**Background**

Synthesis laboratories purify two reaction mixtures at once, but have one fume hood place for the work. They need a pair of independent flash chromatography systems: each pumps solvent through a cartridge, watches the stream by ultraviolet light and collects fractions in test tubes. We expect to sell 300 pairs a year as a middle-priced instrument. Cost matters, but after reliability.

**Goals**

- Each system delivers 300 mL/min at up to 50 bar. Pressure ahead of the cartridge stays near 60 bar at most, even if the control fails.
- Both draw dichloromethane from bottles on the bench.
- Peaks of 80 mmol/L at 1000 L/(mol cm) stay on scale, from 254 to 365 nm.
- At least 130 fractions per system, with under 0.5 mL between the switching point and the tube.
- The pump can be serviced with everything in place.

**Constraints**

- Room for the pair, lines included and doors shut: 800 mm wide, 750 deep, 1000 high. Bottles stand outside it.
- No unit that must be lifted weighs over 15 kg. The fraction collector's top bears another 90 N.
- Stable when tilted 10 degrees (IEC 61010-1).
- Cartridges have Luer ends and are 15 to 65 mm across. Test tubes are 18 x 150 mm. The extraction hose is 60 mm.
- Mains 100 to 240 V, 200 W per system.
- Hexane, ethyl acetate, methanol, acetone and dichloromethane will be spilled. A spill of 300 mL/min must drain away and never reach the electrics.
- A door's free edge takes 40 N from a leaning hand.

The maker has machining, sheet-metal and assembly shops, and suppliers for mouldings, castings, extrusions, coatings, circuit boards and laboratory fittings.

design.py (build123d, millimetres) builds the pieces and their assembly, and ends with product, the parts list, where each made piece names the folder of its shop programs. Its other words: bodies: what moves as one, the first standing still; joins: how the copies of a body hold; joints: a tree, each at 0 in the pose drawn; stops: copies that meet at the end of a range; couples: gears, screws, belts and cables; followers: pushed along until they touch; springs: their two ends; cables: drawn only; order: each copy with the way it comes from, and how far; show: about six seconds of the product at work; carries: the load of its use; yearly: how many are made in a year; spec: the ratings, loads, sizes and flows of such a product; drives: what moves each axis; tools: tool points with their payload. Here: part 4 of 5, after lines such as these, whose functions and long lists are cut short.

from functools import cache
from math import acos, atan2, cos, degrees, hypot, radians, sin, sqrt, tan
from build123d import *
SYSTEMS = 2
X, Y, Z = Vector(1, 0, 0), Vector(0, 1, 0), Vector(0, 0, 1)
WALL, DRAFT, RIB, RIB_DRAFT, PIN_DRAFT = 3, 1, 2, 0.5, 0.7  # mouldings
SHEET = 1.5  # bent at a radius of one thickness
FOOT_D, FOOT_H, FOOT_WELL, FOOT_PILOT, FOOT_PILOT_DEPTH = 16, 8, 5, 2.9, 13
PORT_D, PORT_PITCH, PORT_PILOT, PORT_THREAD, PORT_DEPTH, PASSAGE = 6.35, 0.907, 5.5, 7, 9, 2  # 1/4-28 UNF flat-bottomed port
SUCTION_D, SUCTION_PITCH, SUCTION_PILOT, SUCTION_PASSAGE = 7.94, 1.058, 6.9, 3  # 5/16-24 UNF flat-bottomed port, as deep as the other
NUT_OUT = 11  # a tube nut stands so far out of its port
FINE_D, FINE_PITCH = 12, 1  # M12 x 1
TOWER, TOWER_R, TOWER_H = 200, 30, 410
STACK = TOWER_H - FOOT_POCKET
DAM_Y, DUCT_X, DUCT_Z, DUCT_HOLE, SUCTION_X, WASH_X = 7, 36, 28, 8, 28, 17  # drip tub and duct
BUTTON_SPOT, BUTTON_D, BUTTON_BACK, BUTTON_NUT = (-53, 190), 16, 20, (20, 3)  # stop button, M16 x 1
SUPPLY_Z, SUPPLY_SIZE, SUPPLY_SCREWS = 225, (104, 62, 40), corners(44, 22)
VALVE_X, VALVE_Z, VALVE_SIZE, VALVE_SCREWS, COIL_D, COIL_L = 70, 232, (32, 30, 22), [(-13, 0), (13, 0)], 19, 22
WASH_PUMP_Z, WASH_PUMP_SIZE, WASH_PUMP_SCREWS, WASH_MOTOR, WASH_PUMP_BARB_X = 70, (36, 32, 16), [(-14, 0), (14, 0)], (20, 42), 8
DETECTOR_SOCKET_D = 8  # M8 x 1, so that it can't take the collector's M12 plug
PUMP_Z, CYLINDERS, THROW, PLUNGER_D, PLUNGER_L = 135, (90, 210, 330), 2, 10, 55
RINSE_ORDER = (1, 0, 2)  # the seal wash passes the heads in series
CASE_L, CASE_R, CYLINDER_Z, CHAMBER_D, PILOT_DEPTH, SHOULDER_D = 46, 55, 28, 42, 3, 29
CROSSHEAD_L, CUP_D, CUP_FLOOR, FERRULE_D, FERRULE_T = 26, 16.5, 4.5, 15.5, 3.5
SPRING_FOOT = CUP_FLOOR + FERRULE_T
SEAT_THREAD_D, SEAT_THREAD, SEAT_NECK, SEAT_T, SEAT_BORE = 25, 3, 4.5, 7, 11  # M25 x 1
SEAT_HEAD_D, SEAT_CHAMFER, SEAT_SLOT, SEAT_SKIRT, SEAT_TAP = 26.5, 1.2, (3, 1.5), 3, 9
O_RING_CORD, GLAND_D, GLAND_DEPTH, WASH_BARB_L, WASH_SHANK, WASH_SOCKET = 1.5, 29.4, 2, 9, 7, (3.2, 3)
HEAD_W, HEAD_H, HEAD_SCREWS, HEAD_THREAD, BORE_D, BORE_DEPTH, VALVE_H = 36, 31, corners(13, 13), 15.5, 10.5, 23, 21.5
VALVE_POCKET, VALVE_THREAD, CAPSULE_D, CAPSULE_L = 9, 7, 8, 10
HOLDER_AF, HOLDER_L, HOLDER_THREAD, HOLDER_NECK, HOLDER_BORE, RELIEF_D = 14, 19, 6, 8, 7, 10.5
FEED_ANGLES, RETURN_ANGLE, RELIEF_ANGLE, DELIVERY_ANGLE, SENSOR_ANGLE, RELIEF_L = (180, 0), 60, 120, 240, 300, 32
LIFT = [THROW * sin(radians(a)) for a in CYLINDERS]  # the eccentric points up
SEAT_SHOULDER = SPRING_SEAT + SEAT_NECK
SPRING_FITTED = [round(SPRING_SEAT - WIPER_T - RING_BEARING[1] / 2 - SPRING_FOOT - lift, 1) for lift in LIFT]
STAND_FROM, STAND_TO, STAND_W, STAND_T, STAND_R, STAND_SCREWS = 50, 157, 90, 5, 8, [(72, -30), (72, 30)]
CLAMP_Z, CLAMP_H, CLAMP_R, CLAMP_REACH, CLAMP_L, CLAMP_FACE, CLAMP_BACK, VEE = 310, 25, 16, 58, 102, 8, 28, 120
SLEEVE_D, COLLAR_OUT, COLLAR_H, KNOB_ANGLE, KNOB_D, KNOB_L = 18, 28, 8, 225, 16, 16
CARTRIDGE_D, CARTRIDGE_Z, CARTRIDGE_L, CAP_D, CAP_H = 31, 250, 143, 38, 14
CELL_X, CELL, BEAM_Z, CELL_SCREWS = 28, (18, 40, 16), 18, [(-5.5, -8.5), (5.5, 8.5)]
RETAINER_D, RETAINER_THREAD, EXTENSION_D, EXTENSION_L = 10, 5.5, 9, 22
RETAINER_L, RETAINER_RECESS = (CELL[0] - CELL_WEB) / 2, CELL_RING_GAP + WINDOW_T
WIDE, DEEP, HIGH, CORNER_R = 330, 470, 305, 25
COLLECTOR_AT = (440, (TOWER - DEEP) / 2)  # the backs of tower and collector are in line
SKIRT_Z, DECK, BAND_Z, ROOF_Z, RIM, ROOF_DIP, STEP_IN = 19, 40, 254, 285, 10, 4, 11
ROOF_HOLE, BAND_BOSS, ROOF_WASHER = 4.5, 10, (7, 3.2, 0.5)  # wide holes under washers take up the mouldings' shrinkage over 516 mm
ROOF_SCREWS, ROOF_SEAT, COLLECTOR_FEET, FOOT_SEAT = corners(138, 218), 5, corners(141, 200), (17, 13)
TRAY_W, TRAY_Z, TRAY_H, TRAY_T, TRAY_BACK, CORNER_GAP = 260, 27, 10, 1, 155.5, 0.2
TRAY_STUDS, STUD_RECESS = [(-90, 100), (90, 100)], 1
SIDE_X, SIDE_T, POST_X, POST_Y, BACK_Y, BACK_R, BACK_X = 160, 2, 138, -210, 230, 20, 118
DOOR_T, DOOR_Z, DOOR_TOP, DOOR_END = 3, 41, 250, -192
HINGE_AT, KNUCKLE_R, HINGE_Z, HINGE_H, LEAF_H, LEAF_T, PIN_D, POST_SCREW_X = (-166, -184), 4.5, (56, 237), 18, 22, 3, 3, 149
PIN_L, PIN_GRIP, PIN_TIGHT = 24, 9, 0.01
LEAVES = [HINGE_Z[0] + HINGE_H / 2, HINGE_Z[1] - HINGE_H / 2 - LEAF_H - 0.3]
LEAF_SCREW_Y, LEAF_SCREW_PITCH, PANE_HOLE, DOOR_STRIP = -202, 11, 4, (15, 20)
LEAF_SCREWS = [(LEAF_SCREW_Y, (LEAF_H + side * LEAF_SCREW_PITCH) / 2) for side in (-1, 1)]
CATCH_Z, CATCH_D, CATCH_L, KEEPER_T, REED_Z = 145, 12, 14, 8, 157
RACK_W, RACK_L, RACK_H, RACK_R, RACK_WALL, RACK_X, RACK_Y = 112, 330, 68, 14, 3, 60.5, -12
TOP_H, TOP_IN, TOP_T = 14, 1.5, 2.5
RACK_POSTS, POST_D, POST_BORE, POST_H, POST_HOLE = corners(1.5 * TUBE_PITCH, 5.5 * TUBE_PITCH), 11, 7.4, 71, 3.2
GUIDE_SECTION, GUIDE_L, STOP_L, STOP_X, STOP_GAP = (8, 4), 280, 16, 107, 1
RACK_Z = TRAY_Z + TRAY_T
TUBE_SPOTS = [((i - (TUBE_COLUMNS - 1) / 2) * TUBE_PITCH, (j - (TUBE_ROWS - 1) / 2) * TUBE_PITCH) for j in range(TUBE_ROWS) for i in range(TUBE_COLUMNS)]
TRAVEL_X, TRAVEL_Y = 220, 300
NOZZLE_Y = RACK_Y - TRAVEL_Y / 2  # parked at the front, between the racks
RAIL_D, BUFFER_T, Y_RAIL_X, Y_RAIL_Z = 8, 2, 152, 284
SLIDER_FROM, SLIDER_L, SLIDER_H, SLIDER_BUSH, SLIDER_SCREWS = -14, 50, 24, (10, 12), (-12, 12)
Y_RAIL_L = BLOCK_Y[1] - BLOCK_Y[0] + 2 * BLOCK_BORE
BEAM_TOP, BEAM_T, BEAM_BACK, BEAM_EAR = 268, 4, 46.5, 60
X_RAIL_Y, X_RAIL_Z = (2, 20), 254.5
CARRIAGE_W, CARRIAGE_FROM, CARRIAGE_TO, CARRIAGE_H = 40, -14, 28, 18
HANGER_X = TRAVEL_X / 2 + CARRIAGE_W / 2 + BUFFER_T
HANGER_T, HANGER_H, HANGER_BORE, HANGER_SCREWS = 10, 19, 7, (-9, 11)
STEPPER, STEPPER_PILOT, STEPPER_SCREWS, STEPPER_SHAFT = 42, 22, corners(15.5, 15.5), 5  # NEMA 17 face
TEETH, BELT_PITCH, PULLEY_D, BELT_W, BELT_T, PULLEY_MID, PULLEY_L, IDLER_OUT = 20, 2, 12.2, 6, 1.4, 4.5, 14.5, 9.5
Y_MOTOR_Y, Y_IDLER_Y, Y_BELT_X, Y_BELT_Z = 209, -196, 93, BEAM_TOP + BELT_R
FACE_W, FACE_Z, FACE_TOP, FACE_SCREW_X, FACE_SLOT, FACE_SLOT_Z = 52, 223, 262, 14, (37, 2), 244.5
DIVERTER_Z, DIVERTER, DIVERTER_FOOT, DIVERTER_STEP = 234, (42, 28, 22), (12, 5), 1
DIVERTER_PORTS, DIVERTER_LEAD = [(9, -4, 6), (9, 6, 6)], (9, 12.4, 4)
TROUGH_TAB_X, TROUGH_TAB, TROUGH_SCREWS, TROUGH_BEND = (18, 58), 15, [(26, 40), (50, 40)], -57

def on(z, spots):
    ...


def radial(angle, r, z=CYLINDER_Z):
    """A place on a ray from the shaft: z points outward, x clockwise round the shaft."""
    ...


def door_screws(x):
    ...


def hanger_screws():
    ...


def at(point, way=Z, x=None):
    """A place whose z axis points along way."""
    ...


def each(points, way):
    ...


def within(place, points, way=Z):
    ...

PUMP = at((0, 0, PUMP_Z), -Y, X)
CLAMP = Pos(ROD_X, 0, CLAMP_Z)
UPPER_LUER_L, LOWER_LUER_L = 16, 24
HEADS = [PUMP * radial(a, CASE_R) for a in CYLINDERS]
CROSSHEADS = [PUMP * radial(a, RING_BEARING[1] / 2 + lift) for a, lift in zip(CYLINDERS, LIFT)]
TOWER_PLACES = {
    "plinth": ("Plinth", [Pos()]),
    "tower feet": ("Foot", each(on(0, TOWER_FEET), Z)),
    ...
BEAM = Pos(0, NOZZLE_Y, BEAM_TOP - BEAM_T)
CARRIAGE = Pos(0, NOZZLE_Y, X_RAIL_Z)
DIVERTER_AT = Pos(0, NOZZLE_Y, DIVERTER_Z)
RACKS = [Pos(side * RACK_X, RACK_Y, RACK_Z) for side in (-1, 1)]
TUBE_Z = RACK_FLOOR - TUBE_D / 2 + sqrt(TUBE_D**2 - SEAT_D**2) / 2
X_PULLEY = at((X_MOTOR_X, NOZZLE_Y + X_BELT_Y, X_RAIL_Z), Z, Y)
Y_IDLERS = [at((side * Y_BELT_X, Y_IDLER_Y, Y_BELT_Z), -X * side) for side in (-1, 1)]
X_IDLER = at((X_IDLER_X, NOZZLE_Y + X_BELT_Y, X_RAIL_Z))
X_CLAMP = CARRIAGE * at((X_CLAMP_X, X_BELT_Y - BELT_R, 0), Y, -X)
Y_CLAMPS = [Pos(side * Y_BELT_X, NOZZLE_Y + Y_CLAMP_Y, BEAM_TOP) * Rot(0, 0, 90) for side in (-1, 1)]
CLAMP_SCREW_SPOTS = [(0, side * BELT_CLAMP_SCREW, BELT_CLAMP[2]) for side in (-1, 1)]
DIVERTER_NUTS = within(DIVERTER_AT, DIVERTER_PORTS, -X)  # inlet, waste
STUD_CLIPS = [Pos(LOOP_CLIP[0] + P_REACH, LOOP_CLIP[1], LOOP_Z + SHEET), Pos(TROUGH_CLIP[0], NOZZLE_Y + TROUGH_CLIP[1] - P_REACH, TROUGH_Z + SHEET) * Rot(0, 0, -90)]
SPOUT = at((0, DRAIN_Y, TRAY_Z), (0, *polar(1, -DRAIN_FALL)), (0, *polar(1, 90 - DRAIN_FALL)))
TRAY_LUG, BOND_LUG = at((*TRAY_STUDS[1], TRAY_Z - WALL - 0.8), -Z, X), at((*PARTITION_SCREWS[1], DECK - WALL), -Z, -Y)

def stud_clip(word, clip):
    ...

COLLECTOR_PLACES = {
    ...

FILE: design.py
    "trough screws": ("Button screw M3x6", within(BEAM, on(BEAM_T + SHEET, TROUGH_SCREWS))),
    **stud_clip("trough", STUD_CLIPS[1]),
    "hangers": ("Rail hanger", [CARRIAGE * Rot(0, turn, 0) * Pos(HANGER_X, 0, 0) for turn in (180, 0)]),
    "hanger screws": ("Cap screw M3x25", within(BEAM, on(-HANGER_H, hanger_screws()), -Z)),
    "X rails": ("X rail", within(CARRIAGE, [(0, y, 0) for y in X_RAIL_Y], X)),
    "X buffers": ("Buffer", [CARRIAGE * at((side * HANGER_X, X_RAIL_Y[0], 0), -X * side) for side in (-1, 1)]),
    "Y clamps": ("Belt clamp", Y_CLAMPS),
    "Y clamp screws": ("Button screw M3x8", [place for clamp in Y_CLAMPS for place in within(clamp, CLAMP_SCREW_SPOTS)]),
    "carriage": ("Carriage", [CARRIAGE]),
    "X clamp": ("Belt clamp", [X_CLAMP]),
    "X clamp screws": ("Button screw M3x12", within(X_CLAMP, CLAMP_SCREW_SPOTS)),
    "carriage plate": ("Carriage plate", [Pos(0, NOZZLE_Y, 0)]),
    "plate screws": ("Button screw M3x8", within(CARRIAGE, [(side * FACE_SCREW_X, CARRIAGE_FROM - SHEET, 0) for side in (-1, 1)], -Y)),
    "diverter": ("Diverter valve", [DIVERTER_AT]),
    "diverter screws": ("Button screw M3x6", within(DIVERTER_AT, [(side * FACE_SCREW_X, CARRIAGE_FROM - SHEET, 0) for side in (-1, 1)], -Y)),
    "diverter nuts": ("Tube nut", DIVERTER_NUTS),
    "nozzle": ("Nozzle", [DIVERTER_AT * Pos(0, 0, PORT_DEPTH - DIVERTER[2] / 2)]),
    "band": ("Band", [Pos()]),
    "roof": ("Roof", [Pos()]),
    "roof washers": ("Washer M3", each(on(ROOF_Z + ROOF_SEAT, ROOF_SCREWS), Z)),
    "roof screws": ("Cap screw M3x40", each(on(ROOF_Z + ROOF_SEAT + ROOF_WASHER[2], ROOF_SCREWS), Z)),
    "tray": ("Spill tray", [Pos()]),
    "rack guides": ("Rack guide", [Pos(k * 2 * RACK_X, RACK_Y, RACK_Z) for k in (-1, 0, 1)]),
    "rack stops": ("Rack stop", [Pos(side * STOP_X, RACK_Y - RACK_L / 2 - STOP_GAP - GUIDE_SECTION[0] / 2, RACK_Z) * Rot(0, 0, 90) for side in (-1, 1)]),
    "spout": ("Drain spout", [SPOUT]),
    "tray studs": ("Weld stud", each(on(TRAY_Z, TRAY_STUDS), -Z)),
    "tray washers": ("Washer M4", each(on(TRAY_Z - WALL, TRAY_STUDS), -Z)),
    "tray lug": ("Earth lug", [TRAY_LUG]),
    "tray nuts": ("Nut M4", [at((*TRAY_STUDS[0], TRAY_Z - WALL - 0.8), -Z), TRAY_LUG * Pos(0, 0, 0.8)]),
    "racks": ("Rack body", RACKS),
    "rack tops": ("Rack top", [rack * Pos(0, 0, RACK_H) for rack in RACKS]),
    "rack screws": ("Rack screw", [place for rack in RACKS for place in within(rack, on(POST_H - TOP_T, RACK_POSTS), -Z)]),
    "tubes": ("Test tube", [rack * Pos(x, y, TUBE_Z) for rack in RACKS for x, y in TUBE_SPOTS]),
    "door": ("Door", [Pos()]),
    "grip": ("Door grip", [Pos()]),
    "keeper": ("Keeper", [Pos(0, 0, CATCH_Z - KEEPER_T / 2)]),
    "door leaves": ("Door leaf", [Pos(0, 0, z) for z in LEAVES]),
    "door strips": ("Door strip", [at((DOOR_T - WIDE / 2, LEAF_SCREW_Y, z + LEAF_H / 2), X, Y) for z in LEAVES]),
    "door screws": ("Countersunk screw M3x10", each(door_screws(HINGE_AT[0] - KNUCKLE_R), -X)),
    "fixed leaves": ("Fixed leaf", [Pos(0, 0, z) for z in HINGE_Z]),
    "hinge pins": ("Hinge pin", [at((*HINGE_AT, z + way * (HINGE_H / 2 - PIN_GRIP)), Z * way) for z, way in zip(HINGE_Z, (1, -1))]),
    "hinge screws": ("Button screw M4x8", each([(-POST_SCREW_X, POST_Y - LEAF_T, z) for z in HINGE_Z], -Y)),
}
FILTERS = [at((side * SUCTION_X, 170, 6), Y) for side in (-1, 1)]
BENCH_PLACES = {"filters": ("Inlet filter", FILTERS)}
PLACES = {**TOWER_PLACES, **COLLECTOR_PLACES, **BENCH_PLACES}
LOWER_ONLY, UPPER_ONLY = ("foot plates", "foot pads", "left plate screws"), ("stand plate",)  # the right foot plate is the lower stand's plate too


def bench(system):
    return Pos(0, 75 * system, 0)


def tower(system):
    return Pos(0, 0, system * STACK)


def collector(system):
    return Pos(*COLLECTOR_AT, system * (HIGH - ROOF_DIP))


@cache
def register():
    """(system, label) -> [(copy's name, place in the product)]"""
    count, found = {}, {}
    for system in range(SYSTEMS):
        for module, table in ((tower(system), TOWER_PLACES), (collector(system), COLLECTOR_PLACES), (bench(system), BENCH_PLACES)):
            for label, (piece, places) in table.items():
                if label in (LOWER_ONLY if system else UPPER_ONLY):
                    places = []
                first = count.get(piece, 0)
                count[piece] = first + len(places)
                found[system, label] = [(f"{piece}-{first + k + 1}", module * place) for k, place in enumerate(places)]
    return found


def copies(piece, shape):
    return [place * shape for (_, label), found in register().items() if PLACES[label][0] == piece for _, place in found]


def names(system, *labels):
    return [name for label in labels for name, _ in register()[system, label]]


# ======== The product ========

def thread(male, d, pitch, start, end):
    return {"male": male, "d": d, "pitch": pitch, "from": list(start), "to": list(end)}


def port_thread(mouth, way, d=PORT_D, pitch=PORT_PITCH):
    return thread(False, d, pitch, mouth, Vector(mouth) + way * PORT_THREAD)


def suction_thread(mouth, way):
    return port_thread(mouth, way, SUCTION_D, SUCTION_PITCH)


def nut_threads(d=PORT_D, pitch=PORT_PITCH):
    return [thread(True, d, pitch, (0, 0, -6), (0, 0, 2))]


def socket_threads(d):
    return [thread(True, d, FINE_PITCH, (0, 0, 0), (0, 0, -12)), thread(True, d, FINE_PITCH, (0, 0, 3), (0, 0, 11))]


def plug_threads(d):
    return [thread(False, d, FINE_PITCH, (0, 0, 0), (0, 0, 8))]


def made(folder, material, finish, **more):
    return {"folder": folder, "material": material, "finish": finish, **more}


def bought(name, material, finish, grams, **more):
    return {"bought": name, "material": material, "finish": finish, "grams": grams, **more}


NOSE_THREAD = thread(True, PORT_D, PORT_PITCH, (0, 0, -6), (0, 0, 1))
HOLDER_NOSE = thread(True, FINE_D, FINE_PITCH, (0, 0, 0), (0, 0, HOLDER_THREAD))
A2 = {"material": "stainless steel 304", "finish": "stainless steel"}  # screws that drips reach: on the pump's front and in the racks
PIECES = {
    "Plinth": made("plinth", "PBT-GF30", "#15161a plastic"),
    "Chassis": made("chassis", "galvanised steel DX51D", "zinc steel"),
    "Bulkhead": made("bulkhead", "galvanised steel DX51D", "zinc steel"),
    "Lid support": made("lid_support", "aluminium 5052-H32", "aluminium"),
    "Tower shell": made("tower_shell", "aluminium 5052-H32", "#e6e6e4 paint"),
    "Rear cover": made("rear_cover", "aluminium 5052-H32", "#e6e6e4 paint"),
    "Screen guard": made("screen_guard", "aluminium 5052-H32", "aluminium"),
    "Outlet bracket": made("outlet_bracket", "stainless steel 304", "stainless steel"),
    "Tower lid": made("tower_lid", "PBT-GF30", "#e6e6e4 plastic"),
    "Bezel": made("bezel", "PBT-GF30", "#0a0a0c plastic"),
    "Outlet union": made("outlet_union", "stainless steel 316", "stainless steel"),
    "Pump board": made("pump_board", "FR4", "green plastic"),
    "Crankcase": made("crankcase", "aluminium 6061-T6", "#202024 anodised aluminium",
                      threads=[thread(False, SEAT_THREAD_D, FINE_PITCH, radial(a, SEAT_SHOULDER).position, radial(a, SEAT_SHOULDER - SEAT_TAP).position) for a in CYLINDERS]),
    "Bearing cover": made("bearing_cover", "aluminium 6061-T6", "#202024 anodised aluminium"),
    "Eccentric shaft": made("eccentric_shaft", "alloy steel 42CrMo4", "steel"),
    "Crosshead": made("crosshead", "case-hardening steel 16MnCr5", "steel"),
    "Return spring": made("return_spring", "spring steel", "steel"),
    "Top return spring": made("top_return_spring", "spring steel", "steel"),
    "Spring seat": made("spring_seat", "stainless steel 316", "stainless steel", threads=[thread(True, SEAT_THREAD_D, FINE_PITCH, (0, 0, -SEAT_SKIRT), (0, 0, SEAT_THREAD))]),
    "Wash ring": made("wash_ring", "stainless steel 316", "stainless steel"),
    "Pump head": made("pump_head", "stainless steel 316", "stainless steel", threads=[thread(False, FINE_D, FINE_PITCH, (side * HEAD_W / 2, 0, VALVE_H), (side * (HEAD_W / 2 - VALVE_THREAD), 0, VALVE_H)) for side in (-1, 1)]),
    "Valve holder": made("valve_holder", "stainless steel 316", "stainless steel", threads=[HOLDER_NOSE, port_thread((0, 0, HOLDER_L), -Z)]),
    "Inlet holder": made("inlet_holder", "stainless steel 316", "stainless steel", threads=[HOLDER_NOSE, suction_thread((0, 0, HOLDER_L), -Z)]),
    "Manifold": made("manifold", "stainless steel 316", "stainless steel"),
    "Inlet manifold": made("inlet_manifold", "stainless steel 316", "stainless steel"),
    "Stand plate": made("stand_plate", "aluminium 6061-T6", "#383a44 paint"),
    "Foot plate": made("foot_plate", "aluminium 6061-T6", "#383a44 paint"),
    "Stand rod": made("stand_rod", "aluminium 6061-T6", "#55565a anodised aluminium"),
    "Clamp block": made("clamp_block", "aluminium 6061-T6", "#15161a anodised aluminium"),
    "Clamp sleeve": made("clamp_sleeve", "aluminium 6061-T6", "#77787c anodised aluminium"),
    "Strap anchor": made("strap_anchor", "aluminium 6061-T6", "#15161a anodised aluminium"),
    "Buckle": made("buckle", "aluminium 6061-T6", "#15161a anodised aluminium"),
    "Detector case": made("detector_case", "aluminium 6061-T6", "#8c8e92 anodised aluminium"),
    "Detector cover": made("detector_cover", "aluminium 5052-H32", "#8c8e92 anodised aluminium"),
    "Optical block": made("optical_block", "aluminium 6061-T6", "aluminium"),
    "Flow cell": made("flow_cell", "stainless steel 316", "stainless steel",
                      threads=[thread(False, RETAINER_D, FINE_PITCH, (side * CELL[0] / 2, 0, 0), (side * (CELL[0] / 2 - RETAINER_THREAD), 0, 0)) for side in (-1, 1)]),
    "Window retainer": made("window_retainer", "stainless steel 316", "stainless steel", threads=[thread(True, RETAINER_D, FINE_PITCH, (0, 0, RETAINER_RECESS), (0, 0, RETAINER_L))]),
    "Amplifier board": made("amplifier_board", "FR4", "green plastic"),
    "Collector base": made("collector_base", "PBT-GF30", "#15161a plastic"),
    "Spill tray": made("spill_tray", "stainless steel 304", "stainless steel"),
    "Drain spout": made("drain_spout", "stainless steel 304", "stainless steel"),
    "Rack guide": made("rack_guide", "stainless steel 304", "stainless steel"),
    "Rack stop": made("rack_stop", "stainless steel 304", "stainless steel"),
    "Left wall": made("left_wall", "aluminium 5052-H32", "#e6e6e4 paint"),
    "Right wall": made("right_wall", "aluminium 5052-H32", "#e6e6e4 paint"),
    "Partition": made("partition", "aluminium 5052-H32", "#e6e6e4 paint"),
    "Rear panel": made("rear_panel", "aluminium 5052-H32", "#e6e6e4 paint"),
    "Exhaust spigot": made("exhaust_spigot", "PP", "#15161a plastic"),
    "Band": made("band", "PBT-GF30", "#e6e6e4 plastic"),
    "Roof": made("roof", "PBT-GF30", "#15161a plastic"),
    "Door": made("door", "PET", "clear"),
    "Door grip": made("door_grip", "PET", "clear"),
    "Door strip": made("door_strip", "stainless steel 304", "stainless steel"),
    "Keeper": made("keeper", "stainless steel 430", "stainless steel"),
    "Fixed leaf": made("fixed_leaf", "aluminium 7075-T6", "aluminium"),
    "Door leaf": made("door_leaf", "aluminium 6061-T6", "aluminium"),
    "Motion board": made("motion_board", "FR4", "green plastic"),
    "Rack body": made("rack_body", "PP", "#dcdcd4 plastic"),
    "Rack top": made("rack_top", "PP", "#15161a plastic"),
    "Gantry frame": made("gantry_frame", "stainless steel 304", "stainless steel"),
    "Loop shelf": made("loop_shelf", "aluminium 5052-H32", "aluminium"),
    "Tube trough": made("tube_trough", "aluminium 5052-H32", "aluminium"),
    "Rail block": made("rail_block", "aluminium 6061-T6", "aluminium"),
    "Y rail": made("y_rail", "stainless steel 304", "stainless steel"),
    "X rail": made("x_rail", "stainless steel 304", "stainless steel"),
    "Slider": made("slider", "aluminium 6061-T6", "aluminium"),
    "Floating slider": made("floating_slider", "acetal (POM)", "#15161a plastic"),
    "Beam": made("beam", "aluminium 6061-T6", "aluminium"),
    "Rail hanger": made("rail_hanger", "aluminium 6061-T6", "aluminium"),
    "Carriage": made("carriage", "acetal (POM)", "#15161a plastic"),
    "Carriage plate": made("carriage_plate", "stainless steel 304", "stainless steel"),
    "Nozzle": made("nozzle", "PTFE", "white plastic"),
    "Belt clamp": made("belt_clamp", "aluminium 6061-T6", "aluminium"),
    "Motor mount": made("motor_mount", "aluminium 6061-T6", "aluminium"),
    "Pillow block": made("pillow_block", "aluminium 6061-T6", "aluminium"),
    "Cross shaft": made("cross_shaft", "stainless steel 303", "stainless steel"),
    "Idler bracket": made("idler_bracket", "stainless steel 304", "stainless steel"),
    "Tapping screw 3.5x13": {"bought": "TAPPING 3.5x13"},
    "Tapping screw 2.2x6.5": {"bought": "TAPPING 2.2x6.5"},
    "Rack screw": {"bought": "TAPPING 2.9x9.5", **A2},
    "Button screw M3x6": {"bought": "ISO7380 M3x6"},
    "Button screw M3x8": {"bought": "ISO7380 M3x8"},
    "Button screw M3x10": {"bought": "ISO7380 M3x10"},
    "Button screw M3x12": {"bought": "ISO7380 M3x12"},
    "Button screw M3x30": {"bought": "ISO7380 M3x30", **A2},
    "Button screw M4x8": {"bought": "ISO7380 M4x8"},
    "Button screw M4x10": {"bought": "ISO7380 M4x10"},
    "Cap screw M3x25": {"bought": "ISO4762 M3x25"},
    "Cap screw M3x40": {"bought": "ISO4762 M3x40"},
    "Cap screw M4x12": {"bought": "ISO4762 M4x12", **A2},
    "Cap screw M4x16": {"bought": "ISO4762 M4x16"},
    "Cap screw M4x20": {"bought": "ISO4762 M4x20"},
    "Cap screw M4x22": {"bought": "ISO4762 M4x22"},
    "Cap screw M4x45": {"bought": "ISO4762 M4x45", **A2},
    "Countersunk screw M3x8": {"bought": "ISO10642 M3x8"},
    "Countersunk screw M3x10": {"bought": "ISO10642 M3x10"},
    "Countersunk screw M4x12": {"bought": "ISO10642 M4x12"},
    "Countersunk screw M5x16": {"bought": "ISO10642 M5x16"},
    "Set screw M3x5": {"bought": "ISO4026 M3x5"},
    "Strap screw": {"bought": "ISO7380 M4x12", "finish": "blackened steel"},
    "Nut M3": {"bought": "ISO4032 M3"},
    "Nut M4": {"bought": "ISO4032 M4"},
    "Lock nut M5": {"bought": "ISO4035 M5x0.5"},
    "Panel nut M8": {"bought": "ISO4035 M8x1"},
    "Panel nut M12": {"bought": "ISO4035 M12x1"},
    "Clinch nut M3": {"bought": "CLINCH M3"},
    "Clinch nut M4": {"bought": "CLINCH M4"},
    "Standoff": {"bought": "STANDOFF M3x8"},
    "Earth stud": {"bought": "STUD M4x10"},
    "Clip stud": {"bought": "STUD M3x8"},
    "Insert M4": {"bought": "INSERT M4x8"},
    "O-ring": {"bought": "ORING 27x1.5", "material": "rubber FKM"},
    "Cell O-ring": {"bought": "ORING 5x1", "material": "rubber FFKM"},
    "Lock nut M4": {"bought": "ISO10511 M4"},
    "Washer M3": {"bought": "ISO7089 M3"},
    "Washer M4": {"bought": "ISO7089 M4"},
    "Magnet": {"bought": "MAGNET 6x3"},
    "Hinge pin": {"bought": "ISO2338 3x24"},
    "Cable gland": {"bought": "GLAND M12"},
    "Rear bearing inner": {"bought": "BEARING 6003"},
    "Rear bearing outer": {"bought": "BEARING 6003"},
    "Eccentric bearing inner": {"bought": "BEARING 6002"},
    "Eccentric bearing outer": {"bought": "BEARING 6002"},
    "Front bearing inner": {"bought": "BEARING 608"},
    "Front bearing outer": {"bought": "BEARING 608"},
    "Cross bearing inner": {"bought": "BEARING 625"},
    "Cross bearing outer": {"bought": "BEARING 625"},
    "Foot": bought("rubber foot 16 x 8, screw-on", "rubber NBR", "black rubber", 1.6),
    "Foot pad": bought("push-in rubber pad 12 x 3, stem 5", "rubber NBR", "black rubber", 0.5),
    "Grommet": bought("grommet 14 x 1.5, bore 10", "rubber EPDM", "black rubber", 0.6),
    "Snap bush": bought("nylon snap bush 14, bore 12", "PA6", "black plastic", 0.4),
    "Small snap bush": bought("nylon snap bush 6, bore 4", "PA6", "white plastic", 0.1),
    "Toothed washer": bought("toothed lock washer DIN 6798 A4.3", "spring steel", "zinc steel", 0.1),
    "Weld stud": bought("weld stud ISO 13918 PT M4 x 12", "stainless steel 304", "stainless steel", 1.2, threads=[thread(True, 4, 0.7, (0, 0, 1.5), (0, 0, 12))]),
    "Gland nut": bought("gland lock nut M12 x 1.5", "brass", "nickel", 2, threads=[thread(False, 12, 1.5, (0, 0, 0), (0, 0, 3))]),
    "Cable clip": bought("stick-on cable clip 12 x 12, bore 8", "PA6", "white plastic", 0.5),
    "P-clip": bought("nylon P-clip, bore 10", "PA6", "white plastic", 0.8),
    "Earth lug": bought("ring terminal M4", "copper", "tin", 0.6),
    "Tube nut": bought("flangeless PEEK nut 1/4-28 UNF with ferrule for 1/8 inch tube, 34 bar", "PEEK", "#c9ab8f plastic", 0.9, threads=nut_threads()),
    "Pressure nut": bought("high-pressure PEEK nut 1/4-28 UNF with ferrule and steel lock ring for 1/8 inch tube, 170 bar", "PEEK", "#c9ab8f plastic", 1.1, threads=nut_threads()),
    "Suction nut": bought("flangeless PEEK nut 5/16-24 UNF with ferrule for 3/16 inch tube", "PEEK", "#c9ab8f plastic", 1.2, threads=nut_threads(SUCTION_D, SUCTION_PITCH)),
    "Wash pump": bought("peristaltic pump for panel mounting, 20 mL/min, 24 V 2.4 W", "PP", "black plastic", 70, threads=[thread(False, 3, 0.5, (x, y, 0), (x, y, 7)) for x, y in WASH_PUMP_SCREWS]),
    "Solvent valve": bought("2-way solenoid valve for panel mounting, PTFE wetted, orifice 3, 24 V 4 W", "PTFE", "white plastic", 100, threads=[suction_thread((0, -VALVE_SIZE[1] / 2, VALVE_SIZE[2] / 2), Y), suction_thread((0, 0, VALVE_SIZE[2]), -Z), *[thread(False, 3, 0.5, (x, y, 0), (x, y, 7)) for x, y in VALVE_SCREWS]]),
    "Fan": bought("fan 60 x 60 x 15, 24 V 2 W", "PBT-GF30", "black plastic", 40),
    "Mains inlet": bought("IEC 60320 C14 inlet with switch and T3.15 A fuse, 250 V", "PA6-GF30 V0", "black plastic", 35),
    "Link socket": bought("M12 panel socket, 5 poles, 4 A", "brass", "nickel", 14, threads=socket_threads(FINE_D)),
    "Link plug": bought("M12 cable plug, screened, 5 poles, 4 A", "brass", "nickel", 14, threads=plug_threads(FINE_D)),
    "Detector socket": bought("M8 panel socket, 4 poles, 3 A", "brass", "nickel", 7, threads=socket_threads(DETECTOR_SOCKET_D)),
    "Detector plug": bought("M8 cable plug, screened, 4 poles, 3 A", "brass", "nickel", 8, threads=plug_threads(DETECTOR_SOCKET_D)),
    "Stop button": bought("red latching stop button for a 16 mm hole, sealed to IP67 front and back, with moulded-in lead, one break contact, 24 V 1 A", "PA6", "red plastic", 20, threads=[thread(True, BUTTON_D, FINE_PITCH, (0, 0, 0), (0, 0, -12))]),
    "Stop button nut": bought("panel nut M16 x 1", "PA6", "black plastic", 1, threads=[thread(False, BUTTON_D, FINE_PITCH, (0, 0, 0), (0, 0, BUTTON_NUT[1]))]),
    "Power supply": bought("enclosed power supply 100-240 V to 24 V 200 W", "aluminium", "aluminium", 330, threads=[thread(False, 3, 0.5, (x, y, 0), (x, y, 6)) for x, y in SUPPLY_SCREWS]),
    "Touchscreen": bought("7 inch touchscreen with computer, 24 V 6 W", "glass", "#d6d7d4 plastic", 280),
    "Gearmotor": bought("brushless gear motor 24 V 90 W, 3000 rpm, 8:1, with Hall sensors and encoder", "steel", "black paint", 1300),
    "Gearmotor shaft": bought("brushless gear motor 24 V 90 W, 3000 rpm, 8:1, with Hall sensors and encoder", "steel", "steel", 17),
    "Circlip": bought("circlip DIN 471 15 x 1", "spring steel", "blackened steel", 0.7, flexible=True),
    "Crosshead bush": bought("PTFE-lined plain bush 20 x 23 x 15", "bronze", "bronze", 11),
    "Plunger": bought("zirconia plunger 10 x 55, polished, with steel ferrule", "ceramic", "white plastic", 29),
    "Wiper": bought("PTFE wiper washer 10 x 15.5 x 1.5", "PTFE", "white plastic", 0.4),
    "Backup ring": bought("PEEK backup ring 10 x 14.5 x 2", "PEEK", "#c9ab8f plastic", 0.2),
    "Plunger seal": bought("spring-energised PTFE seal 10 x 14.5 x 4", "PTFE", "#d8c690 plastic", 0.5, flexible=True),
    "Check valve": bought("spring-loaded check valve capsule 8 x 10, ruby ball on sapphire seat, Hastelloy spring, opens at 0.07 bar", "PEEK", "#c9ab8f plastic", 0.8),
    "Relief valve": bought("spring-loaded relief valve, opens at 60 bar, 1/4-28 UNF", "stainless steel 316", "stainless steel", 20, threads=[NOSE_THREAD, port_thread((0, 0, RELIEF_L), -Z)]),
    "Port extension": bought("port extension 1/4-28 UNF, 22 long", "stainless steel 316", "stainless steel", 11, threads=[NOSE_THREAD, port_thread((0, 0, EXTENSION_L), -Z)]),
    "Wash barb": bought("hose barb M3 x 7 with gasket, for 2.5 mm bore", "stainless steel 316", "stainless steel", 0.9, threads=[thread(True, 3, 0.5, (0, 0, 0), (0, 0, -WASH_SHANK))]),
    "Drain barb": bought("hose barb with plain shank 7, for 8 mm bore", "stainless steel 316", "stainless steel", 6),
    "Grease nipple": bought("grease nipple DIN 71412 A M6 x 1", "steel", "zinc steel", 3, threads=[thread(True, 6, FINE_PITCH, (0, 0, 0), (0, 0, -5.5))]),
    "Grease relief": bought("grease relief fitting M6 x 1, opens at 0.1 bar", "steel", "zinc steel", 3, threads=[thread(True, 6, FINE_PITCH, (0, 0, 0), (0, 0, -5.5))]),
    "Leak sensor": bought("optical leak sensor in PFA, 5 V", "PTFE", "white plastic", 8),
    "Pressure sensor": bought("pressure sensor 0-100 bar, 1/4-28 UNF, 5 V", "stainless steel 316", "stainless steel", 22, threads=[NOSE_THREAD]),
    "Index sensor": bought("inductive sensor M5 x 0.5, range 1.5 mm, 24 V", "stainless steel 303", "stainless steel", 5, threads=[thread(True, 5, 0.5, (0, 0, 0), (0, 0, 30))]),
    "UV LED": bought("UV LED TO-18, one each of 254, 275, 325 and 365 nm, 20 mA", "steel", "gold", 0.4),
    "Reference photodiode": bought("UV photodiode TO-18", "steel", "nickel", 0.4),
    "Sample photodiode": bought("UV photodiode TO-8", "steel", "nickel", 2),
    "Cell window": bought("stepped fused silica window 7 x 2, with a rod 3 x 1.85", "glass", "clear", 0.2),
    "Board spacer": bought("nylon spacer 3.2 x 6 x 4", "PA6", "white plastic", 0.1),
    "Thumb screw M5": bought("knurled thumb screw M5 x 16, brass tip", "steel", "black plastic", 5, threads=[thread(True, 5, 0.8, (0, 0, 0), (0, 0, -KNOB_L))]),
    "Strap": bought("rubber strap 22 x 2", "rubber EPDM", "black rubber", 10),
    "Cartridge": bought("flash cartridge, 40 g silica, Luer ends", "PP", "#ececec plastic", 70, threads=[thread(True, 7.8, 2.5, (0, 0, CARTRIDGE_L + 9), (0, 0, CARTRIDGE_L + 16))]),
    "Luer lock ring": bought("Luer lock adapter to 1/4-28 UNF", "PP", "black plastic", 0.8, threads=[thread(False, 7.8, 2.5, (0, 0, 0), (0, 0, 7))]),
    "Male Luer adapter": bought("Luer lock adapter to 1/4-28 UNF", "PEEK", "#8a3a30 plastic", 0.9, threads=[port_thread((0, 0, UPPER_LUER_L), -Z)]),
    "Female Luer adapter": bought("female Luer adapter to 1/4-28 UNF", "PEEK", "#8a3a30 plastic", 1.1, threads=[port_thread((0, 0, LOWER_LUER_L), -Z)]),
    "Door catch": bought("magnetic catch 12 x 14 with reed switch", "PA6", "white plastic", 6, threads=[thread(False, 4, 0.7, (0, 0, 0), (0, 0, 8))]),
    "Home switch": bought("Hall switch with two screw holes, 5 V", "PC", "black plastic", 2),
    "Buffer": bought("rubber washer 7.7 x 12 x 2", "rubber NBR", "black rubber", 0.2),
    "Slider bush": bought("PTFE-lined plain bush 8 x 10 x 12", "bronze", "bronze", 2.4),
    "Y motor": bought("stepper motor NEMA 17, 40 long, double shaft, 0.4 N m 1 A", "steel", "blackened steel", 225, threads=[thread(False, 3, 0.5, (x, y, 0), (x, y, -5)) for x, y in STEPPER_SCREWS]),
    "Y motor rotor": bought("stepper motor NEMA 17, 40 long, double shaft, 0.4 N m 1 A", "steel", "steel", 60),
    "X motor": bought("stepper motor NEMA 17, 28 long, 0.18 N m 0.7 A", "steel", "blackened steel", 135, threads=[thread(False, 3, 0.5, (x, y, 0), (x, y, -5)) for x, y in STEPPER_SCREWS]),
    "X motor rotor": bought("stepper motor NEMA 17, 28 long, 0.18 N m 0.7 A", "steel", "steel", 35),
    "Coupling": bought("rigid shaft coupling 5 x 16 x 20", "aluminium", "aluminium", 9, threads=[thread(False, 3, 0.5, (2.5, 0, z), (8, 0, z)) for z in (-6, 6)]),
    "Pulley": bought("GT2 pulley, 20 teeth, bore 5", "aluminium", "aluminium", 5, threads=[thread(False, 3, 0.5, (2.5, 0, 6.8), (8, 0, 6.8))]),
    "Idler stud": bought("GT2 idler pulley with ball bearings on an M4 stud", "steel", "steel", 5, threads=[thread(True, 4, 0.7, (0, 0, IDLER_OUT), (0, 0, IDLER_OUT + 9))]),
    "Idler wheel": bought("GT2 idler pulley with ball bearings on an M4 stud", "aluminium", "aluminium", 4),
    "Y belt": bought("GT2 timing belt 850 x 6", "rubber CR", "black rubber", 7),
    "X belt": bought("GT2 timing belt 540 x 6", "rubber CR", "black rubber", 5),
    "Diverter valve": bought("3-way solenoid valve, PTFE wetted, 24 V 3 W, rests to waste", "PTFE", "white plastic", 75, threads=[port_thread((0, 0, -DIVERTER[2] / 2), Z), *[port_thread(mouth, X) for mouth in DIVERTER_PORTS],
                                       *[thread(False, 3, 0.5, (side * FACE_SCREW_X, -DIVERTER[1] / 2, 0), (side * FACE_SCREW_X, 6 - DIVERTER[1] / 2, 0)) for side in (-1, 1)]]),
    "Inlet filter": bought("solvent inlet filter 12 x 32, 40 micron, for 3/16 inch tube", "stainless steel 316", "stainless steel", 14),
    "Test tube": bought("test tube 18 x 150", "glass", "clear", 18, prop=True),
}


def point(place, spot=(0, 0, 0)):
    return [round(v, 3) for v in (place * Pos(spot)).position]


def heading(place, way=Z):
    return [round(v, 4) for v in (place * Pos(way)).position - place.position]


def called(system, word):
    return f"{word} {system + 1}"


CARTRIDGE_LOW, CARTRIDGE_HIGH = CARTRIDGE_Z - 3 - LOWER_LUER_L - NUT_OUT, CARTRIDGE_Z + CARTRIDGE_L + 16 + UPPER_LUER_L + NUT_OUT
CLAMP_DROP = [-CARTRIDGE_LOW, CARTRIDGE_HIGH - STACK - CARTRIDGE_LOW]  # down to the bench, or to the cartridge below
CLAMP_RISE = [STACK + FOOT_H - STAND_T - CLAMP_Z - CLAMP_H - COLLAR_H / 2 - KNOB_D / 2, TOWER_H - CLAMP_Z - CLAMP_H - COLLAR_H]  # up to the stand above, or to the rod's end


def bodies(s):
    moving = {
        "pump shaft": names(s, "shaft", "rear inner", "ring inner", "circlip", "front inner", "gearmotor shaft"),
        "eccentric ring": names(s, "ring outer"),
        **{f"piston {word}": list(pair) for word, pair in zip("ABC", zip(names(s, "crossheads"), names(s, "plungers")))},
        "clamp": names(s, "clamp", "sleeve", "knob", "strap", "anchor", "buckle", "strap screw", "strap knob", "cartridge", "luer lock", "upper luer", "lower luer", "upper luer nut", "lower luer nut"),
        "door": names(s, "door", "grip", "keeper", "door leaves", "door strips", "door screws"),
        "beam": names(s, "beam", "slider", "floating slider", "slider bushes", "slider screws", "X motor", "X motor screws", "X stud", "X stud nut", "X belt", "X home", "X home screws",
                      "hangers", "hanger screws", "X rails", "X buffers", "Y clamps", "Y clamp screws", "Y magnet", "beam clips", "beam clip screws",
                      "trough", "trough screws", "trough stud", "trough clip", "trough clip nut"),
        "carriage": names(s, "carriage", "X magnet", "X clamp", "X clamp screws", "carriage plate", "plate screws", "diverter", "diverter screws", "diverter nuts", "nozzle"),
        "Y shaft": names(s, "Y rotor", "coupling", "cross shaft", "cross inner", "Y pulleys", "Y set screws"),
        **{f"{word} idler": [wheel] for word, wheel in zip(("left", "right"), names(s, "Y idlers"))},
        "X shaft": names(s, "X rotor", "X pulley", "X set screw"),
        "X idler": names(s, "X idler"),
    }
    return {called(s, word): found for word, found in moving.items()}


def joints(s):
    t, c = tower(s), collector(s)

    def joint(name, kind, parent, child, place, way=Z, **more):
        return {"name": called(s, name), "type": kind, "on": "frame" if parent == "frame" else called(s, parent), "moves": called(s, child), "at": point(place), "axis": heading(place, way), **more}

    return [
        joint("pump", "hinge", "frame", "pump shaft", t * PUMP * Pos(0, 0, CYLINDER_Z)),
        joint("ring", "hinge", "pump shaft", "eccentric ring", t * PUMP * Pos(0, THROW, CYLINDER_Z)),
        *[joint(f"stroke {word}", "slide", "frame", f"piston {word}", t * place * Pos(0, 0, CROSSHEAD_L / 2), range=[round(-THROW - lift, 2), round(THROW - lift, 2)]) for word, place, lift in zip("ABC", CROSSHEADS, LIFT)],
        joint("clamp height", "slide", "frame", "clamp", t * CLAMP * Pos(0, 0, CLAMP_H / 2), range=[CLAMP_DROP[s], CLAMP_RISE[s]], comes_out=s == SYSTEMS - 1, holds_by=names(s, "knob", "rod")),
        joint("door swing", "hinge", "frame", "door", c * Pos(*HINGE_AT, CATCH_Z), -Z, range=[0, 183], holds_by="hand"),  # shut, the magnetic catch holds it
        joint("Y", "slide", "frame", "beam", c * Pos(0, NOZZLE_Y + SLIDER_FROM + SLIDER_L / 2, Y_RAIL_Z), Y, range=[0, TRAVEL_Y]),
        joint("X", "slide", "beam", "carriage", c * CARRIAGE * Pos(0, sum(X_RAIL_Y) / 2), X, range=[-TRAVEL_X / 2, TRAVEL_X / 2]),
        joint("Y motor", "hinge", "frame", "Y shaft", c * Pos(0, Y_MOTOR_Y, Y_BELT_Z), X),
        *[joint(f"{word} idler spin", "hinge", "frame", f"{word} idler", c * Pos(place.position), X) for word, place in zip(("left", "right"), Y_IDLERS)],
        joint("X motor", "hinge", "beam", "X shaft", c * X_PULLEY),
        joint("X idler spin", "hinge", "beam", "X idler", c * X_IDLER),
    ]


def couples(s):
    per_mm = 360 / (TEETH * BELT_PITCH)
    pulleys, idlers, belts = names(s, "Y pulleys"), names(s, "Y idlers"), names(s, "Y belts")
    return [
        {"follows": called(s, "Y motor"), "drive": called(s, "Y"), "ratio": per_mm, "between": [pulleys[0], names(s, "Y clamps")[0]], "belt": belts[0]},
        {"follows": called(s, "X motor"), "drive": called(s, "X"), "ratio": per_mm, "between": names(s, "X pulley", "X clamp"), "belt": names(s, "X belt")[0]},
        *[{"follows": called(s, f"{word} idler spin"), "drive": called(s, "Y motor"), "between": [idler, pulley], "belt": belt} for word, idler, pulley, belt in zip(("left", "right"), idlers, pulleys, belts)],
        {"follows": called(s, "X idler spin"), "drive": called(s, "X motor"), "between": names(s, "X idler", "X pulley"), "belt": names(s, "X belt")[0]},
    ]


def stops(s):
    y_buffers, x_buffers, slider, carriage = names(s, "Y buffers"), names(s, "X buffers"), names(s, "slider")[0], names(s, "carriage")[0]
    return [
        {"joint": called(s, "Y"), "at": 0, "between": [slider, y_buffers[0]]},
        {"joint": called(s, "Y"), "at": TRAVEL_Y, "between": [slider, y_buffers[2]]},
        {"joint": called(s, "X"), "at": -TRAVEL_X / 2, "between": [carriage, x_buffers[0]]},
        {"joint": called(s, "X"), "at": TRAVEL_X / 2, "between": [carriage, x_buffers[1]]},
        {"joint": called(s, "door swing"), "at": 0, "between": names(s, "keeper", "catch")},
    ]

def springs(s):
    return [{"copy": name, "from": [called(s, f"piston {word}"), point(tower(s) * place, (0, 0, SPRING_FOOT))], "to": ["frame", point(tower(s) * place, (0, 0, SPRING_FOOT + fitted))]}
            for name, word, place, fitted in zip(names(s, "top spring", "springs"), "ABC", CROSSHEADS, SPRING_FITTED)]


# The screws of pump, gantry and strap anchor are set with threadlocker, which is not listed
# Those of door and racks go in dry, for threadlocker crazes plastics
JOINS = [
    ("press", "plinth", "stand inserts"),
    ("snap", "foot plates", "foot pads"),
    ("glue", "plinth", "sump barb"),  # solvent-proof epoxy
    ("press", "chassis", "chassis nuts M4", "chassis nuts M3", "earth stud"),
    ("press", "bulkhead", "bulkhead nuts", "lap nuts", "support nuts", "bulkhead standoffs"),
    ("snap", "bulkhead", "bulkhead grommets"),
    ("press", "shaft", "rear inner", "ring inner", "front inner"),
    ("snap", "shaft", "circlip"),
    ("press", "crankcase", "bushes", "rear outer"),
    ("press", "cover", "front outer"),
    ("press", "shell", "shell earth stud"),
    ("press", "rear cover", "rear earth stud"),
    ("glue", "shell", "bezel"),  # foam tape under the strip
    ("glue", "bezel", "screen"),
    ("glue", "optical block", "LEDs", "reference diode", "sample diode"),
    ("glue", "clamp", "sleeve"),  # retaining compound
    ("clamp", "strap", "cartridge"),
    ("press", "cartridge", "lower luer"),  # a Luer taper, pushed on by hand
    ("press", "left wall", "left nuts M3", "left nuts M4"),
    ("press", "right wall", "right nuts M3", "right nuts M4"),
    ("press", "partition", "partition nuts M4", "partition nuts M3", "partition standoffs"),
    ("snap", "partition", "shelf grommets"),
    ("snap", "rear panel", "panel grommet"),
    ("snap", "right wall", "reed bush"),
    ("snap", "frame", "frame bushes"),
    ("press", "slider", "slider bushes"),
    ("press", "Y rails", "Y buffers"),
    ("press", "pillow block", "cross outer"),
    ("glue", "beam", "Y magnet"),
    ("press", "carriage", "X magnet"),
    ("press", "loop shelf", "loop stud"),
    ("press", "trough", "trough stud"),
    ("glue", "right wall", "wall clips"),
    ("weld", "tray", "rack guides", "rack stops", "spout", "tray studs"),
    ("rests", "tray", "racks"),
    ("rests", "racks", "tubes"),
    ("glue", "door", "grip", "keeper"),
    ("glue", "door", "door strips"),  # transfer tape, which holds them while the screws go in
    ("press", "fixed leaves", "hinge pins"),
]


def joins(s):
    """Each copy is joined to the nearest copy of its carrier."""
    found = []
    for kind, carrier, *labels in JOINS:
        for label in labels:
            for name, place in register()[s, label]:
                nearest = min(register()[s, carrier], key=lambda other: (other[1].position - place.position).length)
                found.append([name, nearest[0], kind])
    found += [[buffer, names(s, "X rails")[0], "press"] for buffer in names(s, "X buffers")]
    if s:
        found += [[foot, names(s - 1, "lid")[0], "rests"] for foot in names(s, "tower feet")]
        found += [[foot, names(s - 1, "roof")[0], "rests"] for foot in names(s, "collector feet")]
    return found


def order(s):
    def put(*labels, way=None, travel=25, only=slice(None), **more):
        """One step for each direction; without a way, each copy comes along its own z."""
        steps = {}
        for label in labels:
            for name, place in register()[s, label][only]:
                steps.setdefault(tuple(heading(place) if way is None else way), []).append(name)
        return [{"put": found, "from": list(direction), "travel": travel, **more} for direction, found in steps.items()]

    def back(*labels, travel=25, only=slice(None)):
        return [{**step, "from": [-v for v in step["from"]]} for step in put(*labels, travel=travel, only=only)]

    def nth(k, count=1):
        return slice(k * count, (k + 1) * count)

    def first(*labels, only=slice(None)):
        return [{"put": [name for label in labels for name in names(s, label)[only]]}]

    def wound(label):
        return [{"put": names(s, label), "in_place": "wound"}]

    def earthed(word):
        return [back(f"{word} stud"), put(f"{word} lug"), put(f"{word} washer"), put(f"{word} nut")]

    def clipped(sheet, word):
        return [first(sheet), back(f"{word} stud"), put(f"{word} clip"), put(f"{word} clip nut")]

    def group(word, steps, way=None, travel=60, **more):
        how = {"from": list(way), "travel": travel} if way is not None else more
        return [{"group": called(s, word), "steps": [step for part in steps for step in part]}, {"put": ["@" + called(s, word)], **how}]

    def head_set(k):
        """A head takes its seals on the bench; the barbs lock the wash ring in."""
        inside = [back(label, only=nth(k)) for label in ("main seals", "backup rings", "wash O-rings", "wash rings", "wash seals")]
        return group(f"head {'ABC'[k]}", [first("heads", only=nth(k)), *inside, put("wash barbs", travel=10, only=nth(RINSE_ORDER.index(k), 2))], heading(HEADS[k]), 35)

    def hinge_half(k):
        """The pin is pressed in on the bench."""
        return group(f"hinge {'AB'[k]}", [first("fixed leaves", only=nth(k)), put("hinge pins", travel=12, only=nth(k))], -X - Y, 25)

    def door_leaf(k):
        """Slid onto its pin beside the pane, and screwed from outside."""
        return put("door leaves", way=Z * (1, -1)[k], only=nth(k)) + put("door screws", only=nth(k, len(LEAF_SCREWS)))

    shaft = [first("shaft"), back("rear inner", "rear outer"), put("ring inner", "ring outer", travel=30), put("circlip"), put("front inner", "front outer")]
    pump = [first("crankcase"), put("bushes", travel=35), group("shaft set", shaft, -Y), put("cover"), put("cover screws"), put("crossheads", travel=45), put("plungers", travel=45),
            put("top spring", "springs", travel=55), put("wipers", travel=40), put("spring seats", travel=40), *[head_set(k) for k in range(len(HEADS))], put("head screws", travel=50),
            put("grease nipple", "grease relief", travel=8), back("inlet valves"), put("outlet valves"), put("inlet holders", "outlet holders"), put("inlet nuts", "outlet nuts", travel=12), put("index sensor", travel=30),
            put("index nut"), put("inlet manifold", way=-Y), put("outlet manifold", way=-Y), put("manifold screws", travel=35), put("relief valve", "pressure sensor", travel=12),
            put("feed nuts", "delivery nuts", "return nuts", travel=12)]
    drive = [first("bulkhead"), put("bulkhead nuts", "lap nuts", "support nuts", travel=5), back("bulkhead standoffs"), put("bulkhead grommets", travel=5), put("lid support", way=-Y), put("support screws"),
             put("supply"), put("supply screws"), put("pump board"), put("pump board screws"), put("solvent valves"), put("valve screws"), put("valve nuts", travel=12), put("wash pump", travel=45),
             put("wash pump screws"), group("pump unit", pump, -Y), put("case screws"), back("gearmotor", "gearmotor shaft"), put("gearmotor screws")]
    chassis = [first("chassis"), put("chassis nuts M4", "chassis nuts M3", travel=5), *earthed("earth"), back("tower fan"), put("tower fan screws"), put("mains inlet", travel=30), put("mains screws"),
               put("detector socket", "tower socket"), put("detector socket nut", "tower socket nut")]
    front_panel = [first("bezel"), back("screen")]
    shell = [first("shell"), *earthed("shell earth"), put("stop button"), put("stop button nut"), group("front panel", front_panel, -Y), put("screen guard", way=Y), put("bezel screws")]
    rear_cover = [first("rear cover"), *earthed("rear earth")]
    outlet = [first("outlet bracket"), put("union"), put("union nut"), put("union tube nuts", travel=12)]
    cell = [first("cell"), put("cell O-rings", travel=12), put("windows", travel=12), put("retainers", travel=12)]
    optics = [first("optical block"), put("LEDs", "reference diode", "sample diode", travel=12)]
    detector = [first("detector case"), put("spacers", travel=35), put("amplifier", travel=35), put("amplifier screws", travel=35), put("gland nut", way=Y), put("gland"), group("optics", optics, Y),
                group("cell set", cell, Y), put("cell screws", travel=35), put("extensions"), put("cell nuts", travel=12), put("detector cover"), put("detector screws")]
    stand = [first("stand plate") if s else first("foot plates", only=nth(0)) + put("foot pads", only=nth(1, 2)), put("rod"), put("rod screw")]
    left_foot = [] if s else group("left foot", [first("foot plates", only=nth(1)), put("foot pads", only=nth(0, 2))], -Z)
    column = [first("cartridge"), put("luer lock", "upper luer"), put("lower luer"), put("upper luer nut", "lower luer nut", travel=12)]
    clamp = [first("clamp"), put("sleeve", travel=30), put("knob"), put("buckle"), put("strap knob"), group("column", column, -Y), wound("strap"), put("anchor"), put("strap screw")]
    pump_tower = [first("plinth"), put("stand inserts", "sump barb"), back("tower feet"), put("tower foot screws"), put("leak sensor"), put("leak screw"), group("chassis set", chassis, Z), put("chassis screws"),
                  group("drive set", drive, path=[[0, 0, 6], [0, -220, 0]]), put("bulkhead screws"), group("outlet set", outlet, -Y), put("outlet screws"), group("rear cover set", rear_cover, Y, 100),
                  put("rear cover screws"), put("lid"), put("lid screws"), group("shell set", shell, -Y, 130), put("shell screws"), group("detector", detector, Y), put("detector mounts", travel=45),
                  put("detector plug", "tower plug"), group("stand", stand, path=[[0, 0, -2 if s else -12], [120, 0, 0]]), put("stand screws"), left_foot, put("left plate screws"), group("clamp set", clamp, Z, 120)]

    head = [first("carriage plate"), put("diverter", way=Y), put("diverter screws"), put("diverter nuts", travel=12), put("nozzle", way=-Z)]
    x_axis = [first("carriage"), put("X magnet"), put("X rails", travel=170), put("X buffers", way=-X, only=slice(0, 1)), put("X buffers", way=X, only=slice(1, 2)),
              put("hangers", way=-X, only=slice(0, 1)), put("hangers", way=X, only=slice(1, 2))]
    beam = [first("beam"), put("Y magnet", "beam clips"), put("beam clip screws"), put("slider", "floating slider"), put("slider bushes", travel=15), put("slider screws"), back("X motor", "X rotor"), put("X motor screws"), back("X pulley"), put("X set screw", travel=10),
            back("X stud", "X idler"), put("X stud nut"), put("X home"), put("X home screws"), group("X guide", x_axis, -Z), put("hanger screws", travel=30), wound("X belt"),
            put("X clamp", way=-Z), put("X clamp screws", travel=8), group("dispenser", head, path=[[0, -2, 0], [0, 0, -45]]), put("plate screws"),
            group("trough set", clipped("trough", "trough"), Y), put("trough screws"), put("Y rails", travel=Y_RAIL_L),
            put("Y buffers", way=-Y, only=slice(0, 2)), put("Y buffers", way=Y, only=slice(2, 4)), put("rail blocks", way=-Y, only=slice(0, 2)), put("rail blocks", way=Y, only=slice(2, 4))]
    y_drive = [first("motor mount"), back("Y motor", "Y rotor", travel=30), put("Y motor screws"), put("coupling"), put("cross shaft"), put("pillow block", travel=30),
               put("cross inner", "cross outer"), back("Y pulleys"), put("Y set screws", travel=10)]
    gantry = [first("frame"), back("frame bushes", travel=8), put("Y home"), put("Y home screws"), group("Y drive", y_drive, Z), put("mount screws"), put("brackets"), put("bracket screws", travel=30), back("Y studs", "Y idlers"),
              put("Y stud nuts")]
    y_clamps = [{"put": [clamp], "path": [[0, 0, 3], [-25 * side, 0, 0]]} for clamp, side in zip(names(s, "Y clamps"), (-1, 1))]  # in between the belt's two runs
    hang_beam = [group("beam set", beam, Z, 70), put("rail block screws", travel=45), wound("Y belts"), y_clamps, put("Y clamp screws"),
                 group("loop set", clipped("loop shelf", "loop"), Z), put("loop screws")]
    left = [first("left wall"), put("left nuts M3", "left nuts M4", travel=5)]
    right = [first("right wall"), put("right nuts M3", "right nuts M4", travel=5), back("reed bush", travel=6), put("catch", "wall clips"), put("catch screw")]
    partition = [first("partition"), put("partition nuts M4", "partition nuts M3", travel=5), back("partition standoffs"), put("shelf grommets", travel=5), put("motion board"),
                 put("motion board screws"), put("exhaust fan"), put("spigot"), put("exhaust screws", travel=30)]
    panel = [first("rear panel"), put("panel grommet", travel=5), put("collector socket"), put("collector socket nut")]
    tray = [first("tray"), put("rack guides", "rack stops", "spout", "tray studs")]
    door = [first("door"), put("grip", way=X - Y), put("keeper", way=Y), put("door strips")]
    racks = [group(f"rack {word}", [first("racks", only=nth(k)), put("rack tops", only=nth(k)), put("rack screws", travel=POST_H + 10, only=nth(k, len(RACK_POSTS))), put("tubes", travel=60, only=nth(k, len(TUBE_SPOTS)))],
                   path=[[0, 0, TRAY_H], [0, -DEEP, 0]]) for k, word in enumerate("AB")]
    fraction_collector = [first("base"), back("collector feet"), put("collector foot screws"), group("tray set", tray, Z), put("tray washers"), put("tray lug"), put("tray nuts"),
                          group("partition set", partition, Z), group("left side", left, -X), group("right side", right, X),
                          put("bond lug", travel=40), put("base screws", travel=40), *racks, group("gantry", gantry, Z), put("frame screws"), *hang_beam, group("rear set", panel, Y), put("panel screws"),
                          put("collector plug"), put("band", travel=50), put("roof"), put("roof washers"), put("roof screws", travel=45), hinge_half(0), hinge_half(1), put("hinge screws"),
                          group("door set", door, -Y), door_leaf(0), door_leaf(1)]
    return group("tower", pump_tower, Z, 20) + group("collector", fraction_collector, Z, 20) + put("filters", way=Z)
